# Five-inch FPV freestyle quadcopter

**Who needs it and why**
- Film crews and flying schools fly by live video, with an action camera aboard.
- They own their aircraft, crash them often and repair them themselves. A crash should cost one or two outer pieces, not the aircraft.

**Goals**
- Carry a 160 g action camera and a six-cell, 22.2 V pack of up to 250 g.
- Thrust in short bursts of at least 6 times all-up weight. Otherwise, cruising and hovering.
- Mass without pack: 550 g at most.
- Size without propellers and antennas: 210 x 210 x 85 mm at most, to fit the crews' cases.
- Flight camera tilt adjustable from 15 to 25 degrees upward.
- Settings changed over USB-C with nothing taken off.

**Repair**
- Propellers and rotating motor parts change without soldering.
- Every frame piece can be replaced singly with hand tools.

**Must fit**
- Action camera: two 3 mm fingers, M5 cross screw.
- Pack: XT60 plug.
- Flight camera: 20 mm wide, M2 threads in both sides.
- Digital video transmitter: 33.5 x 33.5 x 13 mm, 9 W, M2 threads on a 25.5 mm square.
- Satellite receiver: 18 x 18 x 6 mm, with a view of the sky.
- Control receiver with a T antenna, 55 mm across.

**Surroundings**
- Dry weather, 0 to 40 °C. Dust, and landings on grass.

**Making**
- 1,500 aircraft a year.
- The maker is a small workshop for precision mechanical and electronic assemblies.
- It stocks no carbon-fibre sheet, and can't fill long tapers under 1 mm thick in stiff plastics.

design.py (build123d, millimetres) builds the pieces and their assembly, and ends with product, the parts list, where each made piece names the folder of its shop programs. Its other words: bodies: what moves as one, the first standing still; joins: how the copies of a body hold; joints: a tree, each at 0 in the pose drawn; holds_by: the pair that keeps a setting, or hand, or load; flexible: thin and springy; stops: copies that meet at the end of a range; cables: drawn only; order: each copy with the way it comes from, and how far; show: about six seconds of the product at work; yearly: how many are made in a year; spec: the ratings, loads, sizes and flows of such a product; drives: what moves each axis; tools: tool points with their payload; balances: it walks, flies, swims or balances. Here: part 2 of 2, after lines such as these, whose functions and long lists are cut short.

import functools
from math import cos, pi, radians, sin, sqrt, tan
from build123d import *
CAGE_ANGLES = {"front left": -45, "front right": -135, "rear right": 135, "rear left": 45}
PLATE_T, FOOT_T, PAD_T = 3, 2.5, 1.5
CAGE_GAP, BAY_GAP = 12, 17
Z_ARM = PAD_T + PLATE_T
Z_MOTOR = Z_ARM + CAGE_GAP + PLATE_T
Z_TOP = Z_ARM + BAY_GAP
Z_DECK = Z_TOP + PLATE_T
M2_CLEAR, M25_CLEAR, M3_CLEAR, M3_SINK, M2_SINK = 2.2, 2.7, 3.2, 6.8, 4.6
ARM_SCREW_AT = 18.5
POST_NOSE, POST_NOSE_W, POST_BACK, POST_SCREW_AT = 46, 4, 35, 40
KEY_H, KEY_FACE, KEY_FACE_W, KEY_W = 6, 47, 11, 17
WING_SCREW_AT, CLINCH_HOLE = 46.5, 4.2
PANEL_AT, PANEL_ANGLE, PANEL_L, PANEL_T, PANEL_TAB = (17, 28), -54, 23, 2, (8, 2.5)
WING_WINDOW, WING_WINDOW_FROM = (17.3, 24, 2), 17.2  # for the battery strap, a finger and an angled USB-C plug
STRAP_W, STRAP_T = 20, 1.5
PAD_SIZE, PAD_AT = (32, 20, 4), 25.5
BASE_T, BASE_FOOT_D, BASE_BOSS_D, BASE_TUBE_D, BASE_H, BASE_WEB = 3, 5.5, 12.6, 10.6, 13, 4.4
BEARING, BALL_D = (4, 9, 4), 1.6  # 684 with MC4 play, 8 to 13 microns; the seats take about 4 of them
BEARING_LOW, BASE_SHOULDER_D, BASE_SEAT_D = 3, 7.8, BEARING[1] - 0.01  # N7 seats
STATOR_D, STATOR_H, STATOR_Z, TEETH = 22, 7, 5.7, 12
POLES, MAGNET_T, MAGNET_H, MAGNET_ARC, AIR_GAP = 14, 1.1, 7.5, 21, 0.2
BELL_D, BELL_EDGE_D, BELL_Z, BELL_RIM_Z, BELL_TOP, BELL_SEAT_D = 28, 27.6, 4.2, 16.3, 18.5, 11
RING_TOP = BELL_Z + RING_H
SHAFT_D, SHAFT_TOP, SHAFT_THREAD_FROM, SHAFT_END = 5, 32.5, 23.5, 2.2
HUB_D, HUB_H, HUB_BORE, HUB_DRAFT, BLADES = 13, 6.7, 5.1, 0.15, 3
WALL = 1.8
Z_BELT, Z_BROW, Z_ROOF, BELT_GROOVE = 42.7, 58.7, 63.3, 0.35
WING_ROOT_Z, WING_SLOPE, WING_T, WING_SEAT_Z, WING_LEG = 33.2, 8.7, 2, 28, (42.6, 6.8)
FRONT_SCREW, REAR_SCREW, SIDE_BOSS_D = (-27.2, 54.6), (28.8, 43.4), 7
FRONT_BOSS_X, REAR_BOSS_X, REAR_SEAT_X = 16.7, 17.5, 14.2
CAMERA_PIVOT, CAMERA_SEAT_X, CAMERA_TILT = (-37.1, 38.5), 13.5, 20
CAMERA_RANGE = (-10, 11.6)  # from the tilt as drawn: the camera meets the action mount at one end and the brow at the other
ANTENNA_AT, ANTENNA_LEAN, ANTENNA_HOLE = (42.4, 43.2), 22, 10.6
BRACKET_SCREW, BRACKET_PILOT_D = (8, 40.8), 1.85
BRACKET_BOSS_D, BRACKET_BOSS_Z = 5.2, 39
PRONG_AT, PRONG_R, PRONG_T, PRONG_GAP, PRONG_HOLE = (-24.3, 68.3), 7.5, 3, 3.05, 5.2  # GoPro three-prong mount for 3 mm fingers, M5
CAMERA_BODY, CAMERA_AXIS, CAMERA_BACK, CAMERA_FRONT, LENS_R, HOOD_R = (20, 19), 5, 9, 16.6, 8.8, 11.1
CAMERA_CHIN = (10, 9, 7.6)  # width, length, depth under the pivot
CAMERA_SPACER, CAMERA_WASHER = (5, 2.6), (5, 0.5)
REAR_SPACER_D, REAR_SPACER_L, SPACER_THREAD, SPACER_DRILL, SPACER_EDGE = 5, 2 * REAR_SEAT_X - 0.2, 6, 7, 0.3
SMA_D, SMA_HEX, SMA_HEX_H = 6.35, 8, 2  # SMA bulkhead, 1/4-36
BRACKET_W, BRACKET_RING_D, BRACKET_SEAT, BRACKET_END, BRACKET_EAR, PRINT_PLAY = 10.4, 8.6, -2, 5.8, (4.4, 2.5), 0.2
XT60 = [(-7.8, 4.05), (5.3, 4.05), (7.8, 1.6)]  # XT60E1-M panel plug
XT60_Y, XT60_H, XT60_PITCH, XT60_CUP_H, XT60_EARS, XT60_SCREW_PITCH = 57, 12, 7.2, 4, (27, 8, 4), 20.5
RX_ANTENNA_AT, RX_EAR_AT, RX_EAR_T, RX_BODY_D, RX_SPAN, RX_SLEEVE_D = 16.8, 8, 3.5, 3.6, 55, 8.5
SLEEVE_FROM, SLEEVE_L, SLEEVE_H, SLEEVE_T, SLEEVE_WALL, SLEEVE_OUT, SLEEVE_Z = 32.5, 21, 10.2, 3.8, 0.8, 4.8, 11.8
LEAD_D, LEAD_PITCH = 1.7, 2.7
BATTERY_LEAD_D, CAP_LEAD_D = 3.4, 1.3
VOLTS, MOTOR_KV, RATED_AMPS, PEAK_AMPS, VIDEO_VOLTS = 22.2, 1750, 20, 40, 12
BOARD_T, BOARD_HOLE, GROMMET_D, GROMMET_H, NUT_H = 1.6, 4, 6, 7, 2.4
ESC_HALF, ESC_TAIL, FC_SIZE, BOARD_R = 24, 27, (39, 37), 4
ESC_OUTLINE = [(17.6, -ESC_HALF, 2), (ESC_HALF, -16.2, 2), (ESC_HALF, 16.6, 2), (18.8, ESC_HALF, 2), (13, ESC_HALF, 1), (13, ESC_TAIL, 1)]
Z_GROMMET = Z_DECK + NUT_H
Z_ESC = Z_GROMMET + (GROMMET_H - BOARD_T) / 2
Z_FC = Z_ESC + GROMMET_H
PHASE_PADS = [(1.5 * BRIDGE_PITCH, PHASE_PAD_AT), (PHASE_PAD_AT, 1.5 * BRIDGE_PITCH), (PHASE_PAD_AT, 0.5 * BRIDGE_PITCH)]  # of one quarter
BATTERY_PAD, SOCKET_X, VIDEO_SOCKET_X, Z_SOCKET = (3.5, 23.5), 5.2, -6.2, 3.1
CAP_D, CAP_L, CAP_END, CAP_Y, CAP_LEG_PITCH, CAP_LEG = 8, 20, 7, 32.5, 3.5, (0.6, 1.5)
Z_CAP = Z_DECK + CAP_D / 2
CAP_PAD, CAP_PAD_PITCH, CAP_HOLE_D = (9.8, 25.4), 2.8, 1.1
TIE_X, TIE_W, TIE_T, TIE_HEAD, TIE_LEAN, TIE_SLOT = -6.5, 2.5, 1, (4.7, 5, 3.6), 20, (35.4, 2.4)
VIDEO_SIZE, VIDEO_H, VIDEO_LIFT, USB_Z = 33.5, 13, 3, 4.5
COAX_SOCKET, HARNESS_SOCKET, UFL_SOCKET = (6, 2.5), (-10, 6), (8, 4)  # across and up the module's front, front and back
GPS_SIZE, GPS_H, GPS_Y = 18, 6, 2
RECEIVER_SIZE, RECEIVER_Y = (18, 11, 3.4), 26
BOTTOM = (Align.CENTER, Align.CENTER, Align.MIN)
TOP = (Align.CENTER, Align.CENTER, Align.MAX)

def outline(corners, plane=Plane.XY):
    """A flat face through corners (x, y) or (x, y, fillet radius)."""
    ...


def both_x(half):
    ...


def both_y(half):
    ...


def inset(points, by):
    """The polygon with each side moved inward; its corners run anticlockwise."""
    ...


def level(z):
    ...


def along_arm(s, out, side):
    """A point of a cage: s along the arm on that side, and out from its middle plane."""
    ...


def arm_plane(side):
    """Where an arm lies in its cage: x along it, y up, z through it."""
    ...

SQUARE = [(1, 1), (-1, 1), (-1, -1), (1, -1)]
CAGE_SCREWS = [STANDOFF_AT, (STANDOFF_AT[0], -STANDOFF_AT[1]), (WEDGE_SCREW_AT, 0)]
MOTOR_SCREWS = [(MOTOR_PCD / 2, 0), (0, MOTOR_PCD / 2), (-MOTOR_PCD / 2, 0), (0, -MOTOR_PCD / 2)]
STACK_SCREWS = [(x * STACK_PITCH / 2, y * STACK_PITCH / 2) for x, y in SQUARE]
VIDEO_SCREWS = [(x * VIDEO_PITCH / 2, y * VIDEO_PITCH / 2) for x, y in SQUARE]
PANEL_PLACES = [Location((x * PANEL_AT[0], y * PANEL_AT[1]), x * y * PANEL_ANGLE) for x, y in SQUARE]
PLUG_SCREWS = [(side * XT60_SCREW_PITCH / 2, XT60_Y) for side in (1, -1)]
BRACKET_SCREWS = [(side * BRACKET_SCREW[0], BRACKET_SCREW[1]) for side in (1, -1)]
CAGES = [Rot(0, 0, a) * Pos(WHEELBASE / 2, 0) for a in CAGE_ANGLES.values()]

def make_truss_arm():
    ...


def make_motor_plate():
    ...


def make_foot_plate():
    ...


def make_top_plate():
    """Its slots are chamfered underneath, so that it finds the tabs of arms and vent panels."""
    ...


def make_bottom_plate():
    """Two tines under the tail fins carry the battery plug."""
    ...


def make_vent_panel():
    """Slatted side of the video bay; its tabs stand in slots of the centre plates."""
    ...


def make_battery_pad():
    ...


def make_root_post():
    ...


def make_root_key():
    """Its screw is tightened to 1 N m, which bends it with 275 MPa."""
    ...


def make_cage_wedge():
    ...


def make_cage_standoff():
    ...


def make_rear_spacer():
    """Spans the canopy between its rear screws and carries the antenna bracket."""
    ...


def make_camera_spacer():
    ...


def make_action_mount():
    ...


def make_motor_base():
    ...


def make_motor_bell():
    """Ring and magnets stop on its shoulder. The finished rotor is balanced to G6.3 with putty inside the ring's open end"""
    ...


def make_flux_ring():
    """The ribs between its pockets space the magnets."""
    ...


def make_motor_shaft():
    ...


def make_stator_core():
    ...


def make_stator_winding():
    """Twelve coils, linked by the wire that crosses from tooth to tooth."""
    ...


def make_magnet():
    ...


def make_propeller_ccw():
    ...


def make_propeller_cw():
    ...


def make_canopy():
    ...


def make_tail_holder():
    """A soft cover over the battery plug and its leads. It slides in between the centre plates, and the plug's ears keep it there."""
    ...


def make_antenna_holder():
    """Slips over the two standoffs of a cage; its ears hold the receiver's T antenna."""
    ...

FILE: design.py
ANTENNA = Pos(0, *ANTENNA_AT) * Rot(-ANTENNA_LEAN, 0, 0)
BRACKET_RING = (ANTENNA.inverse() * Pos(0, *REAR_SCREW)).position  # the rear spacer, seen from the antenna's foot


def make_antenna_bracket():
    """Rests on the rear spacer and is screwed under the canopy's back by two ears; a hexagonal pocket keys the antenna socket."""
    y, z, foot, (ear_d, ear_t) = BRACKET_RING.Y, BRACKET_RING.Z, Plane(ANTENNA), BRACKET_EAR
    beam = [(y, BRACKET_SEAT), (BRACKET_END - 1, BRACKET_SEAT), (BRACKET_END, BRACKET_SEAT - 1), (BRACKET_END, z - SMA_HEX_H, 1), (y, z - SMA_HEX_H)]
    with BuildPart() as bracket:
        extrude(outline(beam, Plane(ANTENNA * Plane.YZ.location)), BRACKET_W / 2, both=True)
        with BuildSketch(level(BRACKET_BOSS_Z)):
            with Locations((0, BRACKET_SCREW[1])):
                SlotCenterToCenter(2 * BRACKET_SCREW[0], ear_d)
            with Locations(*BRACKET_SCREWS):
                Circle((M2_CLEAR + PRINT_PLAY) / 2, mode=Mode.SUBTRACT)
        extrude(amount=-ear_t)
        with Locations(Plane.YZ), Locations(REAR_SCREW):
            Cylinder(BRACKET_RING_D / 2, BRACKET_W)
            Hole((REAR_SPACER_D + PRINT_PLAY) / 2)
        with BuildSketch(foot.offset(z)):
            RegularPolygon((SMA_HEX + PRINT_PLAY) / 2, 6, major_radius=False, rotation=30)
        extrude(amount=-2 * SMA_HEX_H, mode=Mode.SUBTRACT)
        with Locations(foot):
            Hole((SMA_D + PRINT_PLAY) / 2)
    return bracket.part


def make_lead_sleeve():
    with BuildPart() as sleeve:
        with BuildSketch():
            RectangleRounded(SLEEVE_H, SLEEVE_T, 1.4)
        extrude(amount=SLEEVE_L / 2, taper=0.5)
        with BuildSketch():
            RectangleRounded(SLEEVE_H - 2 * SLEEVE_WALL - 0.4, SLEEVE_T - 2 * SLEEVE_WALL - 0.4, 0.5)
        extrude(amount=SLEEVE_L / 2, taper=-0.5, mode=Mode.SUBTRACT)
        mirror(about=Plane.XY)
    return sleeve.part


# ================================================================ boards
def stack_board(corners, holes=()):
    with BuildPart() as board:
        with BuildSketch():
            add(outline(corners))
            with Locations(*STACK_SCREWS):
                Circle(BOARD_HOLE / 2, mode=Mode.SUBTRACT)
            for x, y, d in holes:
                with Locations((x, y)):
                    Circle(d / 2, mode=Mode.SUBTRACT)
        extrude(amount=BOARD_T)
    return board.part


def make_speed_controller():
    return stack_board(both_x(ESC_OUTLINE), [(CAP_PAD[0] + side * CAP_PAD_PITCH / 2, CAP_PAD[1], CAP_HOLE_D) for side in (1, -1)])


def make_flight_controller():
    return stack_board([(x * FC_SIZE[0] / 2, y * FC_SIZE[1] / 2, BOARD_R) for x, y in SQUARE])


# ================================================================ bought units
def make_camera():
    """Its origin is the pivot; it looks along -y."""
    width, height = CAMERA_BODY
    front = Plane.XZ.shift_origin((0, 0, CAMERA_AXIS))
    with BuildPart() as camera:
        with BuildSketch(front.offset(-CAMERA_BACK)):
            RectangleRounded(width, height, 2)
        extrude(amount=CAMERA_BACK + 3.5)
        with BuildSketch(front):
            Circle(LENS_R)
        extrude(amount=CAMERA_FRONT - 2)
        with BuildSketch(front.offset(CAMERA_FRONT - 5.5)) as hood:
            Circle(HOOD_R)
            Rectangle(width - 0.4, 2 * HOOD_R - 0.8, mode=Mode.INTERSECT)
            fillet(hood.vertices(), 3)
        extrude(amount=5.5)
        with Locations((0, 1.2 - CAMERA_FRONT, -CAMERA_CHIN[2])):
            Box(*CAMERA_CHIN[:2], 5, align=(Align.CENTER, Align.MIN, Align.MIN))
        extrude(camera_glass(), -1.2, mode=Mode.SUBTRACT)
        for side in (1, -1):
            with Locations(Plane((side * width / 2, 0, 0), z_dir=(side, 0, 0))):
                Hole(1, 3)
    return camera.part


def camera_glass():
    with BuildSketch(Plane.XZ.shift_origin((0, 0, CAMERA_AXIS)).offset(CAMERA_FRONT)) as glass:
        Circle(HOOD_R - 1.2)
        Rectangle(CAMERA_BODY[0] - 2.4, 2 * HOOD_R - 3, mode=Mode.INTERSECT)
        fillet(glass.vertices(), 2)
    return glass.sketch.face()


def make_camera_lens():
    glass = camera_glass()
    with BuildPart() as lens:
        extrude(glass.moved(Pos(0, 0.4, 0)), -0.8)
        with Locations(Plane.XZ.shift_origin((0, 0, CAMERA_AXIS)).offset(CAMERA_FRONT - 0.4)):
            for r in (6.3, 4.4):
                Torus(r, 0.25, mode=Mode.SUBTRACT)
            Cone(2.8, 1.2, 0.35, align=BOTTOM)
    return lens.part


def make_video_module():
    with BuildPart() as module:
        with BuildSketch():
            RectangleRounded(VIDEO_SIZE, VIDEO_SIZE, 3)
        extrude(amount=VIDEO_H)
        with Locations(level(VIDEO_H)), GridLocations(2.6, 0, 8, 1):
            Box(1.3, VIDEO_SIZE - 4, 1.2, align=TOP, mode=Mode.SUBTRACT)
        with Locations((-VIDEO_SIZE / 2, 0, USB_Z)):
            Box(6, 9, 3.3, mode=Mode.SUBTRACT)
        for (x, z), end, width in ((COAX_SOCKET, -1, 10), (HARNESS_SOCKET, -1, 8), (UFL_SOCKET, 1, 3)):
            with Locations((x, end * VIDEO_SIZE / 2, z)):
                Box(width, 2, 3, mode=Mode.SUBTRACT)
        with Locations(*VIDEO_SCREWS):
            Cylinder(1, 4.5, align=BOTTOM, mode=Mode.SUBTRACT)
    return module.part


def make_video_antenna():
    """Along z from the canopy's back: boot, semi-rigid cable and the faceted cap."""
    point, flat, middle, high, apex = 10.9, 0.6, 80.9, 10.7, 17.3
    with BuildPart() as cap:
        extrude(outline([(point, 0), (0, point), (-point, 0), (0, -point)], level(middle)), high, both=True)
        gable = both_x([(point * (1 - high / apex), middle - high), (point, middle), (point * (1 - high / apex), middle + high)])
        for plane in (Plane.XZ, Plane.YZ):
            extrude(outline(gable, plane), point + flat, both=True, mode=Mode.INTERSECT)
    with BuildPart() as antenna:
        revolve(outline([(0, 10), (3.1, 10), (3.1, 18.6), (2.8, 18.6), (2.8, 22), (2.35, 22), (2.35, 30.8), (1.7, 30.8), (1.7, middle), (0, middle)], Plane.XZ), Axis.Z)
        add(cap.part)
    return antenna.part


def make_antenna_plug():
    with BuildPart() as plug:
        with BuildSketch(level(0.6)):
            RegularPolygon(4, 6, major_radius=False, rotation=30)
            Circle(4.4, mode=Mode.INTERSECT)
        extrude(amount=4)
        with Locations((0, 0, 4.6)):
            Cylinder(3.9, 5.4, align=BOTTOM)
        Cylinder(SMA_D / 2, 6.5, align=BOTTOM, mode=Mode.SUBTRACT)
    return plug.part


def make_antenna_socket():
    with BuildPart() as socket:
        with BuildSketch(level(BRACKET_RING.Z)):
            RegularPolygon(SMA_HEX / 2, 6, major_radius=False, rotation=30)
        extrude(amount=-SMA_HEX_H)
        with Locations((0, 0, BRACKET_RING.Z)):
            Cylinder(SMA_D / 2, 6.5 - BRACKET_RING.Z, align=BOTTOM)
            Cylinder(1.5, 4, align=TOP)
    return socket.part


def make_socket_nut():
    return nut(SMA_D, SMA_HEX, 1.8)


def make_receiver_antenna():
    with BuildPart() as antenna:
        Cylinder(RX_BODY_D / 2, 2 * RX_EAR_AT + RX_EAR_T, rotation=(90, 0, 0))
        Cylinder(0.5, RX_SPAN, rotation=(90, 0, 0))
    return antenna.part


def make_battery_plug():
    """Mouth down; its origin is where the ears, with their M2.5 nuts, bear on the plate."""
    with BuildPart() as plug:
        extrude(outline(both_y(XT60), level(-PLATE_T)), XT60_H)
        with BuildSketch():
            SlotOverall(*XT60_EARS[:2])
            with GridLocations(XT60_SCREW_PITCH, 0, 2, 1):
                Circle(1.25, mode=Mode.SUBTRACT)
        extrude(amount=XT60_EARS[2])
        extrude(outline(inset(both_y(XT60)[::-1], 0.7), level(-PLATE_T)), 8, mode=Mode.SUBTRACT)
        with GridLocations(XT60_PITCH, 0, 2, 1), Locations((0, 0, 1 - PLATE_T)):
            Cylinder(1.7, XT60_H + XT60_CUP_H - 1, align=BOTTOM)
    return plug.part


def make_battery_strap():
    """Round the bottom plate, under the video module."""
    with BuildPart() as strap:
        with BuildSketch(Plane.XZ):
            RectangleRounded(2 * (WING_WINDOW_FROM + STRAP_T), PLATE_T + 2 * STRAP_T, STRAP_T)
            Rectangle(2 * WING_WINDOW_FROM, PLATE_T, mode=Mode.SUBTRACT)
        extrude(amount=STRAP_W / 2, both=True)
    return strap.part


def make_capacitor():
    """Lies across the top plate, with its origin between the legs. Two soft leads join them to the speed controller, which moves on its grommets."""
    with BuildPart() as capacitor:
        with Locations(Plane.YZ):
            Cylinder(CAP_D / 2, CAP_L, align=TOP)
        fillet(capacitor.edges().filter_by(GeomType.CIRCLE), 0.6)
        with Locations(Plane.YZ), GridLocations(0, CAP_LEG_PITCH, 1, 2):
            Cylinder(CAP_LEG[0] / 2, CAP_LEG[1], align=BOTTOM)
    return capacitor.part


def make_cable_tie():
    """Drawn tight round the capacitor and the web of the top plate under it; its origin is on the capacitor's axis."""
    r, web, lean = CAP_D / 2, TIE_SLOT[0] - TIE_SLOT[1] / 2 - CAP_Y, radians(TIE_LEAN)
    with BuildPart() as tie:
        with BuildSketch(Plane.YZ):
            for more, mode in ((TIE_T, Mode.ADD), (0, Mode.SUBTRACT)):
                under, out = Z_TOP - Z_CAP - more, r + more
                Circle(out, mode=mode)
                add(outline([(-out, 0), (-out, under), (web + more, under), (web + more, -r - more * tan(lean)), (out * cos(lean), -out * sin(lean))]), mode=mode)
        extrude(amount=TIE_W / 2, both=True)
        with Locations((0, (web - r) / 2, Z_TOP - Z_CAP)):
            Box(*TIE_HEAD, align=TOP)
    return tie.part


def make_satellite_receiver():
    with BuildPart() as receiver:
        with BuildSketch():
            RectangleRounded(GPS_SIZE, GPS_SIZE, 1.5)
        extrude(amount=-GPS_H + 2)
        Box(GPS_SIZE - 4, GPS_SIZE - 4, GPS_H, align=TOP)
    return receiver.part


def make_control_receiver():
    with BuildPart() as receiver:
        Box(*RECEIVER_SIZE, align=BOTTOM)
        fillet(receiver.edges().filter_by(Axis.X), 0.8)
    return receiver.part


def make_grommet():
    with BuildPart() as grommet:
        Cylinder(GROMMET_D / 2, GROMMET_H)
        Cylinder(GROMMET_D, BOARD_T, mode=Mode.SUBTRACT)
        Cylinder(BOARD_HOLE / 2, BOARD_T)
        Hole(1.5)
    return grommet.part


# ================================================================ standard parts
def screw(d, length, head, socket, socket_depth):
    """head: the outline from the shank round to the top, as (radius, z)."""
    top = head[-1][1]
    with BuildPart() as piece:
        revolve(outline([(0, -length), (0.38 * d, -length), (d / 2, 0.12 * d - length), *head, (0, top)], Plane.XZ), Axis.Z)
        with BuildSketch(level(top)):
            RegularPolygon(socket / 2, 6, major_radius=False)
        extrude(amount=-socket_depth, mode=Mode.SUBTRACT)
    return piece.part


def button_screw(d, length):
    r, k = {3: (2.85, 1.65), 2.5: (2.35, 1.4)}[d]
    return screw(d, length, [(d / 2, 0), (r, 0), (r, 0.15 * k), (0.8 * r, 0.8 * k, 0.65 * d), (0.42 * r, k)], d / 1.5, 0.65 * k)


def countersunk_screw(d, length):
    return screw(d, length, [(d / 2, -0.62 * d), (1.12 * d, 0)], d / 1.5, 0.37 * d)


def tapping_screw(d, length):
    return screw(d, length, [(d / 2, 0), (0.95 * d, 0), (0.95 * d, 0.48 * d), (0.64 * d, 0.83 * d)], 0.7 * d, 0.45 * d)


def cap_screw(d, length):
    return screw(d, length, [(d / 2, 0), (0.95 * d, 0), (0.95 * d, d)], 0.75 * d, 0.55 * d)


def nut(d, flats, height, collar=0, flange=0):
    with BuildPart() as piece:
        with BuildSketch():
            RegularPolygon(flats / 2, 6, major_radius=False)
        extrude(amount=height)
        corner = flats / sqrt(3)
        revolve(outline([(flats / 2, height), (corner + 0.2, height), (corner + 0.2, height - 0.1 * flats)], Plane.XZ), Axis.Z, mode=Mode.SUBTRACT)
        if collar:
            revolve(outline([(0, height), (0.47 * flats, height), (0.47 * flats, height + collar, collar / 2), (0, height + collar)], Plane.XZ), Axis.Z)
        if flange:
            revolve(outline([(0, 0), (flange / 2, 0), (flange / 2, 0.8), (flats / 2, 1.5), (0, 1.5)], Plane.XZ), Axis.Z)
        Hole(d / 2)
    return piece.part


def ring(bore, outside, height):
    with BuildPart() as piece:
        Cylinder(outside / 2, height, align=BOTTOM)
        Hole(bore / 2)
    return piece.part


def bearing_ring(bore, outside, grow, mode):
    """A ring of the motor bearing."""
    with BuildPart() as piece:
        Cylinder(outside / 2, BEARING[2], align=BOTTOM)
        Hole(bore / 2)
        with Locations((0, 0, BEARING[2] / 2)):
            Torus(sum(BEARING[:2]) / 4, BALL_D / 2 + grow, mode=mode)
    return piece.part


def make_press_nut():
    with BuildPart() as piece:
        Cylinder(3.15, 1.5, align=BOTTOM)
        Cylinder(CLINCH_HOLE / 2, 0.9, align=TOP)
        Hole(1.5)
    return piece.part


def make_shaft_o_ring():
    with BuildPart() as piece:
        Torus(2.5, 0.5)
    return piece.part


# ================================================================ places
FLIP = Rot(180, 0, 0)
MOTORS = [cage * Pos(0, 0, Z_MOTOR) for cage in CAGES]
ROTORS = [Pos(motor.position) for motor in MOTORS]
SIDE_ARM = [1, -1, 1, -1]  # which arm of each cage runs to a wing and carries the leads
ROOTS = [Rot(0, 0, a) for a in (180, -90, 0, 90)]  # nose, left, tail, right
CAMERA = Pos(0, *CAMERA_PIVOT) * Rot(-CAMERA_TILT, 0, 0)


def from_side(side, x, at):
    """A screw head on the canopy's side."""
    return Plane((side * x, *at), z_dir=(side, 0, 0)).location


def on_side_arm(k, s, out, z):
    return (CAGES[k] * Pos(*along_arm(s, out, SIDE_ARM[k]), z)).position


def sleeve_place(k):
    a, b = (on_side_arm(k, s, SLEEVE_OUT, SLEEVE_Z) for s in (SLEEVE_FROM, SLEEVE_FROM + SLEEVE_L))
    return Plane((a + b) / 2, x_dir=(0, 0, 1), z_dir=b - a).location


if __name__ == "__main__":
    arm, motor_plate, foot_plate, panel = make_truss_arm(), make_motor_plate(), make_foot_plate(), make_vent_panel()
    post, key, wedge, standoff = make_root_post(), make_root_key(), make_cage_wedge(), make_cage_standoff()
    base, bell, flux_ring, shaft = make_motor_base(), make_motor_bell(), make_flux_ring(), make_motor_shaft()
    core, winding, magnet, o_ring = make_stator_core(), make_stator_winding(), make_magnet(), make_shaft_o_ring()
    inner_ring, outer_ring = bearing_ring(BEARING[0], 5.6, 0.02, Mode.SUBTRACT), bearing_ring(5.9, BEARING[1], 0, Mode.ADD)
    ccw, cw, sleeve, grommet, camera_spacer = make_propeller_ccw(), make_propeller_cw(), make_lead_sleeve(), make_grommet(), make_camera_spacer()
    button = {length: button_screw(3, length) for length in (6, 8, 12)}
    sunk = {length: countersunk_screw(3, length) for length in (6, 8, 20, 25)}
    shaft_screw, shaft_washer, video_screw, camera_screw = button_screw(2.5, 5), ring(2.7, 6, 0.5), countersunk_screw(2, 10), cap_screw(2, 6)
    pad, plug_screw, bracket_screw = make_battery_pad(), button_screw(2.5, 6), tapping_screw(2.2, 8)
    propeller_nut, stack_nut, lock_nut = nut(5, 8, 5, 1.7, 11.5), nut(3, 5.5, NUT_H), nut(3, 5.5, NUT_H, 1.6)
    press_nut, video_spacer, camera_washer = make_press_nut(), ring(M2_CLEAR, 4, VIDEO_LIFT), ring(M2_CLEAR, *CAMERA_WASHER)

    bearing_heights = (BEARING_LOW, BASE_H - BEARING[2])
    assembly = Compound(children=[
        Pos(0, 0, PAD_T) * make_bottom_plate(),  # Bottom plate-1
        Pos(0, 0, Z_TOP) * make_top_plate(),  # Top plate-1
        *[Pos(0, side * PAD_AT) * pad for side in (1, -1)],  # Battery pad
        Pos(0, 0, PAD_T + PLATE_T / 2) * make_battery_strap(),  # Battery strap-1
        *[cage * arm_plane(side).location * arm for cage in CAGES for side in (1, -1)],  # Truss arm
        *[root * Pos(0, 0, Z_ARM) * post for root in ROOTS],  # Root post
        *[root * Pos(0, 0, Z_ARM + (BAY_GAP - KEY_H) / 2) * key for root in ROOTS],  # Root key
        *[root * Pos(0, KEY_FACE, Z_ARM + BAY_GAP / 2) * Rot(-90, 0, 0) * button[12] for root in ROOTS],  # Key screw
        *[root * Pos(0, POST_SCREW_AT, PAD_T) * FLIP * sunk[8] for root in ROOTS],  # Post screw
        *[root * Pos(0, POST_SCREW_AT, Z_DECK) * sunk[8] for root in ROOTS],  # Post screw
        *[Pos(0, 0, Z_ARM + BAY_GAP / 2) * place * Rot(90, 0, 0) * Pos(0, 0, -PANEL_T / 2) * panel for place in PANEL_PLACES],  # Vent panel
        *[Pos(side * WING_SCREW_AT, 0, Z_TOP) * FLIP * press_nut for side in (1, -1)],  # Press nut
        *[cage * Pos(0, 0, Z_ARM - FOOT_T) * foot_plate for cage in CAGES],  # Foot plate
        *[cage * Pos(0, 0, Z_ARM + CAGE_GAP) * motor_plate for cage in CAGES],  # Motor plate
        *[cage * Pos(0, 0, Z_ARM) * wedge for cage in CAGES],  # Cage wedge
        *[cage * Pos(*at, Z_ARM) * standoff for cage in CAGES for at in CAGE_SCREWS[:2]],  # Cage standoff
        *[cage * Pos(*at, Z_MOTOR) * press_nut for cage in CAGES for at in CAGE_SCREWS],  # Cage nut
        *[cage * Pos(*at, Z_ARM - FOOT_T) * FLIP * sunk[20] for cage in CAGES for at in CAGE_SCREWS],  # Cage screw
        *[cage * Plane((*along_arm(ARM_SCREW_AT, PLATE_T / 2, side), Z_ARM + CAGE_GAP / 2), z_dir=(*along_arm(0, 1, side), 0)).location * button[6]
          for cage in CAGES for side in (1, -1)],  # Arm screw
        *[motor * Pos(*at, -PLATE_T) * FLIP * sunk[6] for motor in MOTORS for at in MOTOR_SCREWS],  # Motor screw
        *[motor * base for motor in MOTORS],  # Motor base
        *[motor * Pos(0, 0, STATOR_Z) * core for motor in MOTORS],  # Stator core
        *[motor * Pos(0, 0, STATOR_Z) * winding for motor in MOTORS],  # Stator winding
        *[motor * Pos(0, 0, z) * outer_ring for motor in MOTORS for z in bearing_heights],  # Bearing outer ring
        *[rotor * Pos(0, 0, z) * inner_ring for rotor in ROTORS for z in bearing_heights],  # Bearing inner ring
        *[rotor * Rot(0, 0, -90) * bell for rotor in ROTORS],  # Motor bell
        *[rotor * Pos(0, 0, BELL_Z) * flux_ring for rotor in ROTORS],  # Flux ring
        *[rotor * Pos(0, 0, RING_TOP - MAGNET_H) * Rot(0, 0, k * 360 / POLES - MAGNET_ARC / 2) * magnet for rotor in ROTORS for k in range(POLES)],  # Magnet
        *[rotor * shaft for rotor in ROTORS],  # Motor shaft
        *[rotor * Pos(0, 0, (SHAFT_END + BEARING_LOW) / 2) * o_ring for rotor in ROTORS],  # Shaft O-ring
        *[rotor * Pos(0, 0, SHAFT_END) * FLIP * shaft_washer for rotor in ROTORS],  # Shaft washer
        *[rotor * Pos(0, 0, SHAFT_END - 0.5) * FLIP * shaft_screw for rotor in ROTORS],  # Shaft screw
        *[rotor * Pos(0, 0, BELL_TOP) * Rot(0, 0, 90) * ccw for rotor in ROTORS[0::2]],  # Propeller CCW
        *[rotor * Pos(0, 0, BELL_TOP) * Rot(0, 0, 90) * cw for rotor in ROTORS[1::2]],  # Propeller CW
        *[rotor * Pos(0, 0, BELL_TOP + HUB_H) * propeller_nut for rotor in ROTORS],  # Propeller nut
        *[sleeve_place(k) * sleeve for k in range(4)],  # Lead sleeve
        CAGES[3] * Pos(0, 0, Z_ARM + CAGE_GAP / 2) * make_antenna_holder(),  # Antenna holder-1
        CAGES[3] * Pos(RX_ANTENNA_AT, 0, Z_ARM + CAGE_GAP / 2) * make_receiver_antenna(),  # Receiver antenna-1
        Location() * make_tail_holder(),  # Tail holder-1
        Pos(0, XT60_Y, Z_ARM) * make_battery_plug(),  # Battery plug-1
        *[Pos(*at, PAD_T) * FLIP * plug_screw for at in PLUG_SCREWS],  # Plug screw
        Pos(0, 0, Z_ARM + VIDEO_LIFT) * make_video_module(),  # Video module-1
        *[Pos(*at, Z_ARM) * video_spacer for at in VIDEO_SCREWS],  # Video spacer
        *[Pos(*at, PAD_T) * FLIP * video_screw for at in VIDEO_SCREWS],  # Video screw
        Pos(0, RECEIVER_Y, Z_ARM) * make_control_receiver(),  # Control receiver-1
        *[Pos(*at, Z_TOP) * FLIP * sunk[25] for at in STACK_SCREWS],  # Stack screw
        *[Pos(*at, Z_DECK) * stack_nut for at in STACK_SCREWS],  # Stack nut
        *[Pos(*at, z + BOARD_T / 2) * grommet for z in (Z_ESC, Z_FC) for at in STACK_SCREWS],  # Grommet
        *[Pos(*at, Z_GROMMET + 2 * GROMMET_H) * lock_nut for at in STACK_SCREWS],  # Stack lock nut
        Pos(0, 0, Z_ESC) * make_speed_controller(),  # Speed controller-1
        Pos(CAP_END, CAP_Y, Z_CAP) * make_capacitor(),  # Capacitor-1
        Pos(TIE_X, CAP_Y, Z_CAP) * make_cable_tie(),  # Cable tie-1
        Pos(0, 0, Z_FC) * make_flight_controller(),  # Flight controller-1
        Location() * make_canopy(),  # Canopy-1
        *[Pos(side * WING_SCREW_AT, 0, WING_SEAT_Z) * button[8] for side in (1, -1)],  # Wing screw
        *[from_side(side, x, at) * button[8] for x, at in ((FRONT_BOSS_X, FRONT_SCREW), (REAR_BOSS_X, REAR_SCREW)) for side in (1, -1)],  # Canopy screw
        Location() * make_action_mount(),  # Action mount-1
        CAMERA * make_camera(),  # Camera-1
        CAMERA * make_camera_lens(),  # Camera lens-1
        *[from_side(side, CAMERA_BODY[0] / 2, CAMERA_PIVOT) * camera_spacer for side in (1, -1)],  # Camera spacer
        *[from_side(side, CAMERA_SEAT_X, CAMERA_PIVOT) * camera_washer for side in (1, -1)],  # Camera washer
        *[from_side(side, CAMERA_SEAT_X + CAMERA_WASHER[1], CAMERA_PIVOT) * camera_screw for side in (1, -1)],  # Camera screw
        Pos(0, GPS_Y, Z_ROOF - WALL) * make_satellite_receiver(),  # Satellite receiver-1
        from_side(1, 0, REAR_SCREW) * make_rear_spacer(),  # Rear spacer-1
        Location() * make_antenna_bracket(),  # Antenna bracket-1
        *[Pos(*at, BRACKET_BOSS_Z - BRACKET_EAR[1]) * FLIP * bracket_screw for at in BRACKET_SCREWS],  # Bracket screw
        ANTENNA * make_antenna_socket(),  # Antenna socket-1
        ANTENNA * Pos(0, 0, BRACKET_SEAT) * make_socket_nut(),  # Socket nut-1
        ANTENNA * make_antenna_plug(),  # Antenna plug-1
        ANTENNA * make_video_antenna(),  # Video antenna-1
    ])


# ================================================================ the product
def copies(name, numbers):
    return [f"{name}-{n}" for n in numbers]


def of_cage(name, k, each=1):
    """The copies of a piece that belong to cage k."""
    return copies(name, range(k * each + 1, (k + 1) * each + 1))


def thread(male, d, pitch, start, end):
    return {"male": male, "d": d, "pitch": pitch, "from": list(start), "to": list(end)}


def made(name, material, finish, **more):
    return {name: {"folder": name.lower().replace(" ", "_"), "material": material, "finish": finish, **more}}


def cable(d, finish, *points):
    """points: (place, direction) on the frame, or (body, place, direction)."""
    return {"d": d, "finish": finish, "through": [[*(p[:-2] or ["frame"]), [round(v, 2) for v in p[-2]], [round(v, 3) for v in Vector(p[-1]).normalized()]] for p in points]}


def motor_lead(k, j):
    """From the winding over the motor plate, down the side arm, through its sleeve and in under the wing."""
    at = lambda s, out, z: on_side_arm(k, s, out, z)
    way = lambda s, out, z: at(s, out, z) - at(0, 0, 0)
    x, y = (1 if v > 0 else -1 for v in tuple(MOTORS[k].position)[:2])
    motor, row, z = MOTORS[k].position, j - 1, SLEEVE_Z - (j - 1) * LEAD_PITCH
    over, (pad_x, pad_y) = 15.3 - 1.8 * j, PHASE_PADS[j]
    under = lambda across, along, rise=0: (x * across, y * along, Z_ESC - LEAD_D / 2 + rise)
    last = [(under(32, (pad_y + over) / 2, -1.6), (-x, -0.25 * j * y, 0.1)), (under(pad_x, pad_y), (-x, -0.2 * y, 0.05))] if j else [
        (under(27, over - 1.2, -1.6), (-x, 0.1 * y, 0.1)), (under(18.6, 19.2, -0.3), (-x, 0.9 * y, 0.1)), (under(pad_x, pad_y), (-x, 0, 0))]
    return cable(LEAD_D, "black silicone",
                 (motor + Vector(x * row * 1.8, -y * 7.6, 3.3), (0, -y, -0.9)),
                 (motor + Vector(x * row * 1.8, -y * 12.5, 1.1), (-0.15 * x, -y, 0)),
                 (at(19.5 - 1.3 * row, 6.2 + 1.4 * row, 19.6 - 0.5 * row), way(1, -0.15, -0.5)),
                 (at(SLEEVE_FROM - 0.5, SLEEVE_OUT, z), way(1, 0, 0)),
                 (at(SLEEVE_FROM + SLEEVE_L + 0.5, SLEEVE_OUT, z), way(1, 0, 0)),
                 ((x * (50.6 + 0.2 * row), y * (over + 1.2), 20.5), (-0.15 * x, -0.3 * y, 1)),
                 ((x * (45 + 1.3 * row), y * over, Z_DECK + 1.6), (-x, -0.08 * y, 0.1)), *last)


def battery_lead(side, finish):
    """From the plug's cup up the tail holder and over the capacitor; it has slack to draw the holder back and lift it aside."""
    x, (pad_x, pad_y) = side * XT60_PITCH / 2, BATTERY_PAD
    return cable(BATTERY_LEAD_D, finish, ((x, XT60_Y, PAD_T + XT60_H + XT60_CUP_H), UP), ((0.8 * x, XT60_Y - 3, Z_DECK + 2), (0, -0.8, 1)),
                 ((x, CAP_Y, Z_DECK + CAP_D + BATTERY_LEAD_D / 2 + 0.1), (0, -1, 0)), ((side * pad_x, pad_y, Z_ESC + BOARD_T + BATTERY_LEAD_D / 2), (0, -1, -0.1)))


def capacitor_lead(side, finish):
    """The upper leg is led to the top of the board, the lower one to its underside."""
    pad = Vector(CAP_PAD[0] + side * CAP_PAD_PITCH / 2, CAP_PAD[1], Z_ESC + BOARD_T / 2 + side * (BOARD_T + CAP_LEAD_D) / 2)
    leg = Vector(CAP_END + CAP_LEG[1], CAP_Y, Z_CAP + side * CAP_LEG_PITCH / 2)
    return cable(CAP_LEAD_D, finish, (leg, (1, 0, 0)), ((leg + pad) / 2 + Vector(3.6 - 0.6 * side, 0.2, 0), (0.15 + 0.15 * side, -1, 0.35)), (pad, (-1, -0.6 - 0.6 * side, 0.1)))


def slack(x, y, radius, heights, start, sense):
    """A service loop round an upright axis, in quarter turns from that angle; sense: 1 anticlockwise."""
    first, last, quarters = heights
    angles = [(radians(start + sense * 90 * k), first + (last - first) * k / quarters) for k in range(quarters + 1)]
    return [((x + radius * cos(a), y + radius * sin(a), z), (-sense * sin(a), sense * cos(a), (last - first) / (quarters * radius * pi / 2))) for a, z in angles]


def on_video(socket, end):
    """Where a lead enters the video module, in its front (-1) or back (1)."""
    return (socket[0], end * (VIDEO_SIZE / 2 - 1), Z_ARM + VIDEO_LIFT + socket[1]), (0, -end, 0)


CARBON = "phenolic laminate"
ANODISED = "#202022 anodised"
UP, DOWN = [0, 0, 1], [0, 0, -1]
ROTOR_NAMES = [f"{name} rotor" for name in CAGE_ANGLES]
PROPELLERS = ["Propeller CCW-1", "Propeller CW-1", "Propeller CCW-2", "Propeller CW-2"]
STATOR = f"wound stator 2207, 12 teeth, {MOTOR_KV} KV, {VOLTS} V {PEAK_AMPS} A, with three 20 AWG leads"
FLIGHT_CAMERA = "FPV camera, 1/1.3 inch, 155 degrees, 20 mm wide, for the digital video module"
VIDEO_ANTENNA = "5.8 GHz circular-polarised antenna with SMA plug"
ANTENNA_WAY = list((ANTENNA * Pos(0, 0, 1)).position - ANTENNA.position)
MOTOR_RPM, TORQUE_AN_AMP = MOTOR_KV * VOLTS, round(30 / pi / MOTOR_KV, 4)


def put(names, way=None, travel=30, **more):
    return {"put": names, **({"from": [round(v, 4) for v in way], "travel": travel} if way is not None else {}), **more}


def turned(place, x, y, z=0):
    return (place * Pos(x, y, z)).position - place.position


def rotor_steps(k):
    magnets = of_cage("Magnet", k, POLES)
    return {"group": f"bell {k + 1}", "steps": [
        put(of_cage("Motor bell", k)), put(of_cage("Motor shaft", k), DOWN, 35), put(of_cage("Flux ring", k), DOWN, 15), put(magnets, DOWN, 15)]}


def seat_steps(k):
    return {"group": f"seat {k + 1}", "steps": [put(of_cage("Motor plate", k)), put(of_cage("Cage nut", k, 3), UP, 8)]}


def motor_steps(k):
    outer, inner = of_cage("Bearing outer ring", k, 2), of_cage("Bearing inner ring", k, 2)
    return {"group": f"motor {k + 1}", "steps": [
        put(of_cage("Motor base", k)), put([outer[0], inner[0]], DOWN, 12), put([outer[1], inner[1]], UP, 10),
        put(of_cage("Stator core", k) + of_cage("Stator winding", k), UP, 15), put([f"@bell {k + 1}"], UP, 20),
        put(of_cage("Shaft O-ring", k), DOWN, 8), put(of_cage("Shaft washer", k), DOWN, 8), put(of_cage("Shaft screw", k), DOWN, 12),
        put([f"@seat {k + 1}"], DOWN, 10), put(of_cage("Motor screw", k, 4), DOWN, 12)]}


def cage_steps(k):
    steps = [put(of_cage("Cage wedge", k))]
    for side, arm_copy, screw_copy in zip((1, -1), of_cage("Truss arm", k, 2), of_cage("Arm screw", k, 2)):
        out = turned(CAGES[k], *along_arm(0, 1, side))
        steps += [put([arm_copy], out, 10), put([screw_copy], out, 12)]
    steps += [put([f"@motor {k + 1}"], UP, 15), put(of_cage("Cage standoff", k, 2), DOWN, 20)]
    if k == 3:
        steps += [put(["Antenna holder-1"], DOWN, 20), put(["Receiver antenna-1"], turned(CAGES[k], 0, 1), 45)]
    return {"group": f"arm {k + 1}", "steps": steps + [put(of_cage("Foot plate", k), DOWN, 10), put(of_cage("Cage screw", k, 3), DOWN, 25)]}


product = {
    "name": "5-inch FPV quadcopter with truss arms",
    "yearly": 1500,
    "pieces": {
        **made("Bottom plate", CARBON, "#1c1c1e plastic"), **made("Top plate", CARBON, "#1c1c1e plastic"),
        **made("Truss arm", CARBON, "#1c1c1e plastic"), **made("Motor plate", CARBON, "#1c1c1e plastic"),
        **made("Foot plate", CARBON, "#1c1c1e plastic"), **made("Vent panel", CARBON, "#1c1c1e plastic"),
        **made("Battery pad", "rubber CR", "black rubber"),
        **made("Root post", "aluminium 6061-T6", ANODISED), **made("Root key", "aluminium 7075-T6", ANODISED),
        **made("Cage wedge", "aluminium 6061-T6", ANODISED), **made("Cage standoff", "aluminium 6061-T6", ANODISED),
        **made("Rear spacer", "aluminium 6061-T6", ANODISED), **made("Camera spacer", "acetal (POM)", "black plastic"),
        **made("Action mount", "aluminium 7075-T6", ANODISED),
        **made("Motor base", "aluminium 7075-T6", ANODISED),
        **made("Motor bell", "aluminium 7075-T6", ANODISED, inside="#c4161c anodised"),
        **made("Flux ring", "mild steel S235", "zinc steel"),
        **made("Motor shaft", "alloy steel 42CrMo4", "nickel"),
        **made("Propeller CCW", "PC", "#77777a plastic"), **made("Propeller CW", "PC", "#77777a plastic"),
        **made("Canopy", "PA6-GF30", "#232325 plastic"),
        **made("Tail holder", "TPU", "#232325 plastic"), **made("Antenna holder", "TPU", "#232325 plastic"),
        **made("Antenna bracket", "PA12", "#232325 plastic"), **made("Lead sleeve", "TPU", "#2e2e30 plastic"),
        **made("Speed controller", "FR4", "black plastic"), **made("Flight controller", "FR4", "black plastic"),
        "Stator core": {"bought": STATOR, "material": "electrical steel", "finish": "dark grey paint", "grams": 8.5},
        "Stator winding": {"bought": STATOR, "material": "copper", "finish": "copper", "grams": 7},
        "Magnet": {"bought": "arc magnet N52H, 4.3 x 7.5 x 1.1, nickel plated", "material": "neodymium", "finish": "nickel", "grams": 0.26},
        "Bearing outer ring": {"bought": "BEARING 684"}, "Bearing inner ring": {"bought": "BEARING 684"},
        "Shaft O-ring": {"bought": "ORING 4x1"}, "Shaft washer": {"bought": "ISO7089 M2.5"}, "Shaft screw": {"bought": "ISO7380 M2.5x5"},
        "Propeller nut": {"bought": "flanged nylon-insert lock nut M5", "material": "steel", "finish": "blackened steel", "grams": 1.9,
                          "threads": [thread(False, 5, 0.8, (0, 0, 0), (0, 0, 6.7))]},
        "Key screw": {"bought": "ISO7380 M3x12", "finish": "stainless steel"}, "Arm screw": {"bought": "ISO7380 M3x6", "finish": "stainless steel"},
        "Wing screw": {"bought": "ISO7380 M3x8", "finish": "stainless steel"}, "Canopy screw": {"bought": "ISO7380 M3x8", "finish": "stainless steel"},
        "Cage screw": {"bought": "ISO10642 M3x20", "finish": "blackened steel"}, "Cage nut": {"bought": "CLINCH M3", "finish": "blackened steel"},
        "Post screw": {"bought": "ISO10642 M3x8", "finish": "blackened steel"}, "Motor screw": {"bought": "ISO10642 M3x6", "finish": "blackened steel"},
        "Video screw": {"bought": "ISO10642 M2x10", "finish": "blackened steel"}, "Camera screw": {"bought": "ISO4762 M2x6", "finish": "blackened steel"},
        "Camera washer": {"bought": "DIN137 M2", "finish": "blackened steel"},
        "Plug screw": {"bought": "ISO7380 M2.5x6", "finish": "blackened steel"}, "Bracket screw": {"bought": "TAPPING 2.2x8", "finish": "blackened steel"},
        "Battery strap": {"bought": "hook-and-loop battery strap 20 x 250 with buckle", "material": "webbing", "finish": "black plastic", "grams": 5, "flexible": True},
        "Cable tie": {"bought": "cable tie 2.5 x 100, nylon, 80 N", "material": "PA6", "finish": "black plastic", "grams": 0.2, "flexible": True},
        "Stack screw": {"bought": "ISO10642 M3x25", "finish": "blackened steel"}, "Stack nut": {"bought": "ISO4032 M3"},
        "Stack lock nut": {"bought": "ISO10511 M3"},
        "Press nut": {"bought": "CLINCH M3"},  # this and the cage nuts are knurled broaching nuts for laminate
        "Grommet": {"bought": "silicone damping grommet M3, 6 x 7, for a 4 mm hole", "material": "silicone", "finish": "black rubber", "grams": 0.15},
        "Video spacer": {"bought": "nylon spacer M2 x 3, outside 4", "material": "PA6", "finish": "black plastic", "grams": 0.03},
        "Video module": {"bought": "digital video transmitter 5.8 GHz, 33.5 x 33.5 x 13, 7.4 to 26.4 V, 9 W", "material": "aluminium", "finish": "dark grey paint", "grams": 15.6,
                         "threads": [thread(False, 2, 0.4, (*at, 0), (*at, 4.5)) for at in VIDEO_SCREWS]},
        "Camera": {"bought": FLIGHT_CAMERA, "material": "aluminium", "finish": "#2a2a2c paint", "grams": 15,
                   "threads": [thread(False, 2, 0.4, (side * CAMERA_BODY[0] / 2, 0, 0), (side * (CAMERA_BODY[0] / 2 - 3), 0, 0)) for side in (1, -1)]},
        "Camera lens": {"bought": FLIGHT_CAMERA, "material": "glass", "finish": "#3c3c42 plastic", "grams": 1.4},
        "Video antenna": {"bought": VIDEO_ANTENNA, "material": "ABS", "finish": "#232325 plastic", "grams": 6.5},
        "Antenna plug": {"bought": VIDEO_ANTENNA, "material": "brass", "finish": "gold", "grams": 2.4,
                         "threads": [thread(False, SMA_D, 0.706, (0, 0, 0.6), (0, 0, 6.5))]},
        "Antenna socket": {"bought": "SMA bulkhead socket 1/4-36 on a U.FL pigtail", "material": "brass", "finish": "gold", "grams": 3,
                           "threads": [thread(True, SMA_D, 0.706, (0, 0, BRACKET_RING.Z + 1), (0, 0, 6.5))]},
        "Socket nut": {"bought": "SMA panel nut 1/4-36", "material": "brass", "finish": "gold", "grams": 0.4,
                       "threads": [thread(False, SMA_D, 0.706, (0, 0, 0), (0, 0, 1.8))]},
        "Receiver antenna": {"bought": "2.4 GHz T dipole antenna on a U.FL lead", "material": "PVC", "finish": "black plastic", "grams": 1.2},
        "Control receiver": {"bought": "2.4 GHz control receiver, 5 V 0.5 W, sleeved, self-adhesive", "material": "FR4", "finish": "black plastic", "grams": 1.2},
        "Satellite receiver": {"bought": "GNSS receiver 18 x 18 with ceramic patch, 5 V 0.2 W, self-adhesive", "material": "ceramic", "finish": "#c9b79c plastic", "grams": 7},
        "Battery plug": {"bought": "XT60E1-M panel plug, 60 A, with two M2.5 nuts", "material": "PA6", "finish": "yellow plastic", "grams": 4.4,
                         "threads": [thread(False, 2.5, 0.45, (x, 0, 0), (x, 0, XT60_EARS[2])) for x, _ in PLUG_SCREWS]},
        "Capacitor": {"bought": "low-ESR electrolytic capacitor 470 uF 35 V, 8 x 20", "material": "aluminium", "finish": "black plastic", "grams": 1.8},
    },
    "bodies": {
        "frame": [],
        **{name: [PROPELLERS[k], *of_cage("Magnet", k, POLES), *of_cage("Bearing inner ring", k, 2),
                  *(f"{piece}-{k + 1}" for piece in ("Motor bell", "Flux ring", "Motor shaft", "Shaft O-ring", "Shaft washer", "Shaft screw", "Propeller nut"))]
           for k, name in enumerate(ROTOR_NAMES)},
        "camera": ["Camera-1", "Camera lens-1", "Camera screw-1", "Camera screw-2", "Camera washer-1", "Camera washer-2"],
    },
    # Every screw that goes into metal and has no lock nut or spring washer is set with medium threadlocker
    "joins": [
        *([f"{a}-{k}", f"{b}-{k}", "glue"] for k in range(1, 5) for a, b in (("Shaft screw", "Motor shaft"), ("Stack screw", "Stack nut"))),
        *([f"{a}-{k}", f"{b}-{k}", how] for k in range(1, 5)
          for a, b, how in (("Motor shaft", "Motor bell", "press"), ("Flux ring", "Motor bell", "glue"), ("Stator core", "Motor base", "glue"))),
        *([copy, f"Flux ring-{k + 1}", "glue"] for k in range(4) for copy in of_cage("Magnet", k, POLES)),
        *([copy, f"Motor base-{k + 1}", "press"] for k in range(4) for copy in of_cage("Bearing outer ring", k, 2)),
        *([copy, f"Motor plate-{k + 1}", "press"] for k in range(4) for copy in of_cage("Cage nut", k, 3)),
        ["Press nut-1", "Top plate-1", "press"], ["Press nut-2", "Top plate-1", "press"],
        *([copy, "Bottom plate-1", "glue"] for copy in copies("Battery pad", (1, 2))),
        ["Control receiver-1", "Bottom plate-1", "glue"], ["Satellite receiver-1", "Canopy-1", "glue"],
        ["Receiver antenna-1", "Antenna holder-1", "press"], ["Cable tie-1", "Capacitor-1", "tie"], ["Cable tie-1", "Top plate-1", "tie"],
    ],
    "joints": [
        *({"name": name, "type": "hinge", "on": "frame", "moves": name, "at": list(motor.position), "axis": UP} for name, motor in zip(ROTOR_NAMES, MOTORS)),
        {"name": "camera tilt", "type": "hinge", "on": "frame", "moves": "camera", "at": [0, *CAMERA_PIVOT], "axis": [-1, 0, 0], "range": list(CAMERA_RANGE),
         "holds_by": ["Camera-1", "Camera spacer-1"]},  # set with both screws slack, then clamped; the spring washers lock the screws
    ],
    "stops": [{"joint": "camera tilt", "at": at, "between": ["Camera-1", stop]} for at, stop in zip(CAMERA_RANGE, ("Action mount-1", "Canopy-1"))],
    # The speed is that without load; a propeller holds it to about 30,000 rpm and 17 N.
    "drives": [{"joint": name, "by": [f"Stator core-{k + 1}", f"Motor bell-{k + 1}"], "rated": RATED_AMPS * TORQUE_AN_AMP, "peak": PEAK_AMPS * TORQUE_AN_AMP,
                "speed": MOTOR_RPM * 6, "brake": False} for k, name in enumerate(ROTOR_NAMES)],
    "tools": [{"on": "Action mount-1", "at": [0, *PRONG_AT], "payload_kg": 0.16}],
    "balances": True,
    # Rails: battery 22.2 V (25.2 V full), 7 A in hover, 160 A for seconds: XT60 plug, 12 AWG, speed controller and capacitor.
    #   The plug's 60 A is what all four motors may draw together for long. The pack is sold apart and strapped under the pads.
    #   As in all such aircraft there is no fuse and no cut-off, which would drop it: the shunt and a divider let the flight controller warn the pilot.
    #   A 26 V suppressor clamps the surges of braking; the bridges bear 40 V, the regulators 36 V and more, the current amplifier 110 V.
    #   Speed controller: 10 V 0.1 A for its gate drivers, 3.3 V 0.1 A for its four processors.
    #   Flight controller, fed with battery voltage by the eight-wire harness: 12 V 1 A for the video module, 5 V 1 A for both receivers;
    #   from that or from USB, 3.3 V 0.3 A for processor and sensors.
    # Motors 1 to 4: three 20 AWG leads each from the speed controller's bridges, 20 A lasting and 40 A for seconds; position by back-EMF, no brake or encoder.
    # Video module: 12 V 0.75 A and a serial port by a six-wire harness; camera and antenna socket by coaxial leads.
    #   Harnesses are flat, and are drawn by their thickness. The two coaxial leads and the satellite receiver's lead have service loops,
    #   so that the canopy can stand beside the frame while plugged in.
    # Satellite and control receiver: 5 V and a serial port each. Gyro, barometer and log memory sit on the flight controller.
    # Flight controller's plugs, JST SH: speed controller 8 ways, satellite receiver 7, video module 6, control receiver 4.
    #   A TVS array guards the data lines of its USB socket.
    # Stop: the radio's arming switch or loss of the link shuts the bridges; pulling the battery plug isolates everything.
    "cables": [
        *(motor_lead(k, j) for k in range(4) for j in range(3)),
        battery_lead(1, "red silicone"), battery_lead(-1, "black silicone"), capacitor_lead(-1, "red silicone"), capacitor_lead(1, "black silicone"),
        cable(1.2, "white plastic", ((0, -ESC_HALF, Z_ESC + Z_SOCKET), (0.3, -1, 0.5)), ((3, -26.3, 37), (0.6, 0.1, 1)),
              ((SOCKET_X, -FC_SIZE[1] / 2, Z_FC + Z_SOCKET), (0, 1, 0))),
        cable(1.2, "grey plastic", ((VIDEO_SOCKET_X, -FC_SIZE[1] / 2, Z_FC + Z_SOCKET), (0, -1, 0)), ((-8.5, -25.6, 33), DOWN), ((-10.3, -22, Z_TOP - 2), (0, 0.3, -1)),
              on_video(HARNESS_SOCKET, -1)),
        cable(1.8, "black plastic", ("camera", (CAMERA * Pos(-3, CAMERA_BACK, 0)).position, (0, 1, -1.2)), ((-3.8, -25.6, 28.5), (-0.3, 0.1, -1)),
              ((-6.3, -27.3, 19.5), (0, -0.6, -1)), *slack(COAX_SOCKET[0] - 6.6, -26.6, 6.6, (16, 10, 10), 180, 1)[1:], on_video(COAX_SOCKET, -1)),
        cable(1.2, "grey plastic", ((SOCKET_X, FC_SIZE[1] / 2, Z_FC + Z_SOCKET), (0, 1, 0.3)), ((1, 23.5, 44), (-1, 0, 0.6)), *slack(0, 11, 9, (48, 53, 4), 180, 1),
              ((-2, GPS_Y - GPS_SIZE / 2 - 4, 54), (1, -0.1, 0.2)), ((3, GPS_Y - GPS_SIZE / 2 + 2, Z_ROOF - WALL - GPS_H + 1), (0, 1, 0.1))),
        cable(1.2, "grey plastic", ((-SOCKET_X, FC_SIZE[1] / 2, Z_FC + Z_SOCKET), (-0.2, 1, 0)), ((-11, 24.5, 38), (-1, 0.3, -0.5)), ((-15.3, 25.5, 30.5), DOWN),
              ((-11.5, 24.5, Z_TOP + 2), (0.4, 0, -1)), ((-8, RECEIVER_Y, Z_ARM + RECEIVER_SIZE[2]), DOWN)),
        cable(1.1, "black plastic", ((ANTENNA * Pos(0, 0, BRACKET_RING.Z - 3.5)).position, (0, -1, 0.3)), ((3, 32, 37.2), (1, -0.8, 0)), ((11, 28, 36.5), (1, -0.4, -0.3)),
              ((15.6, 25.8, 30.5), DOWN), ((11, 24.5, Z_TOP + 1.5), (-0.8, 0, -1)), *slack(UFL_SOCKET[0] - 6.8, 25.8, 6.8, (17, 11.5, 7), 270, -1), on_video(UFL_SOCKET, 1)),
        cable(1.1, "black plastic", ((RECEIVER_SIZE[0] / 2, RECEIVER_Y - 3, Z_ARM + 2), (1, -0.4, 0)), ((24, 15.5, 8), (1, 0, 0.1)),
              (on_side_arm(3, 63.5, -2.5, 11.3), turned(CAGES[3], *along_arm(-0.3, 1, SIDE_ARM[3]))),
              (on_side_arm(3, 58, 2.4, 8), turned(CAGES[3], *along_arm(-1, 0, SIDE_ARM[3]), -0.5)),
              (on_side_arm(3, 48, 2.15, 6), turned(CAGES[3], *along_arm(-1, 0, SIDE_ARM[3]))),
              (on_side_arm(3, 14, 2.3, 6), turned(CAGES[3], *along_arm(-1, 0, SIDE_ARM[3]))),
              ((CAGES[3] * Pos(9, 0, 6.6)).position, turned(CAGES[3], 1, 0)),
              ((CAGES[3] * Pos(RX_ANTENNA_AT - 1.2, 0, Z_ARM + CAGE_GAP / 2 - 1.4)).position, turned(CAGES[3], 1, 0, 1))),
    ],
    "order": [
        *(steps(k) for steps in (rotor_steps, seat_steps, motor_steps, cage_steps) for k in range(4)),
        {"group": "deck", "steps": [
            put(["Top plate-1"]), put(copies("Press nut", (1, 2)), DOWN, 8), put(copies("Stack screw", range(1, 5)), DOWN), put(copies("Stack nut", range(1, 5)), UP),
            put(["Capacitor-1"], UP, 12), put(["Cable tie-1"], in_place="tied")]},
        {"group": "speed controller", "steps": [put(["Speed controller-1"]), put(copies("Grommet", range(1, 5)), UP, 10)]},
        {"group": "flight controller", "steps": [put(["Flight controller-1"]), put(copies("Grommet", range(5, 9)), UP, 10)]},
        {"group": "tail", "steps": [put(["Tail holder-1"]), put(["Battery plug-1"], DOWN, 25)]},
        # The arms stand in their slots; each post is pushed out against two of them, and its key squares it before it is screwed down.
        put(["Bottom plate-1"]), *(put([f"@arm {k + 1}"], UP) for k in range(4)),
        *(put([f"Root post-{k + 1}"], path=[list(turned(root, 0, -10)), [0, 0, 25]]) for k, root in enumerate(ROOTS)),
        *(put([f"{piece}-{k + 1}"], turned(root, 0, 1), 15) for k, root in enumerate(ROOTS) for piece in ("Root key", "Key screw")),
        put(copies("Post screw", range(1, 5)), DOWN, 12),
        # The video module's three leads are plugged into it while the bay is open; their free ends, one with the antenna socket, go up through the deck's slots.
        put(copies("Video spacer", range(1, 5)), UP), put(["Video module-1"], UP), put(copies("Video screw", range(1, 5)), DOWN, 12),
        put(["Control receiver-1"], UP), put(copies("Vent panel", range(1, 5)), UP), put(["@deck"], UP), put(copies("Post screw", range(5, 9)), UP, 12),
        # The tail comes off again by its two screws, and frees the rear key screw.
        put(["@tail"], [0, 1, 0], 25), put(copies("Plug screw", (1, 2)), DOWN, 10),
        # Each sleeve is slid over its three leads before they are soldered
        *(put([f"Lead sleeve-{k + 1}"], turned(CAGES[k], *along_arm(0, 1, SIDE_ARM[k])), 15) for k in range(4)),
        put(["@speed controller"], UP), put(["@flight controller"], UP), put(copies("Stack lock nut", range(1, 5)), UP, 12),
        # The canopy is fitted out beside the frame, and plugged in there.
        {"group": "antenna foot", "steps": [
            put(["Antenna bracket-1"]), put(["Rear spacer-1"], [1, 0, 0]), put(["Antenna socket-1"], [-v for v in ANTENNA_WAY], 15), put(["Socket nut-1"], ANTENNA_WAY, 12)]},

        {"group": "canopy", "steps": [
            put(["Canopy-1"]), put(["Action mount-1"], DOWN, 55), put(["Satellite receiver-1"], DOWN, 45), put(["@antenna foot"], DOWN, 35),
            put(copies("Canopy screw", (1, 3)), [1, 0, 0], 15), put(copies("Canopy screw", (2, 4)), [-1, 0, 0], 15), put(copies("Bracket screw", (1, 2)), DOWN, 25),
            put(["Camera-1", "Camera lens-1"], DOWN, 40), put(copies("Camera spacer", (1, 2)), DOWN, 20),
            *(put([f"{piece}-{n}"], [side, 0, 0], 12) for n, side in ((1, 1), (2, -1)) for piece in ("Camera washer", "Camera screw"))]},
        put(["@canopy"], UP, 40), put(copies("Wing screw", (1, 2)), UP, 12), put(copies("Battery pad", (1, 2)), DOWN, 10), put(["Battery strap-1"], in_place="threaded"),
        put(["Video antenna-1", "Antenna plug-1"], ANTENNA_WAY, 15),
        put(PROPELLERS, UP, 20), put(copies("Propeller nut", range(1, 5)), UP, 12),
    ],
    "show": [
        {"move": {"camera tilt": -9}, "seconds": 0.7}, {"move": {"camera tilt": 10}, "seconds": 0.8},
        *({"move": {name: turns * 360 * (-1) ** k for k, name in enumerate(ROTOR_NAMES)}, "seconds": seconds, "steady": True} for turns, seconds in ((1, 1.5), (8, 3))),
    ],
    "spec": {"grams": 490, "volts": VOLTS, "mates": [["Action mount-1", "M5"]]},
}
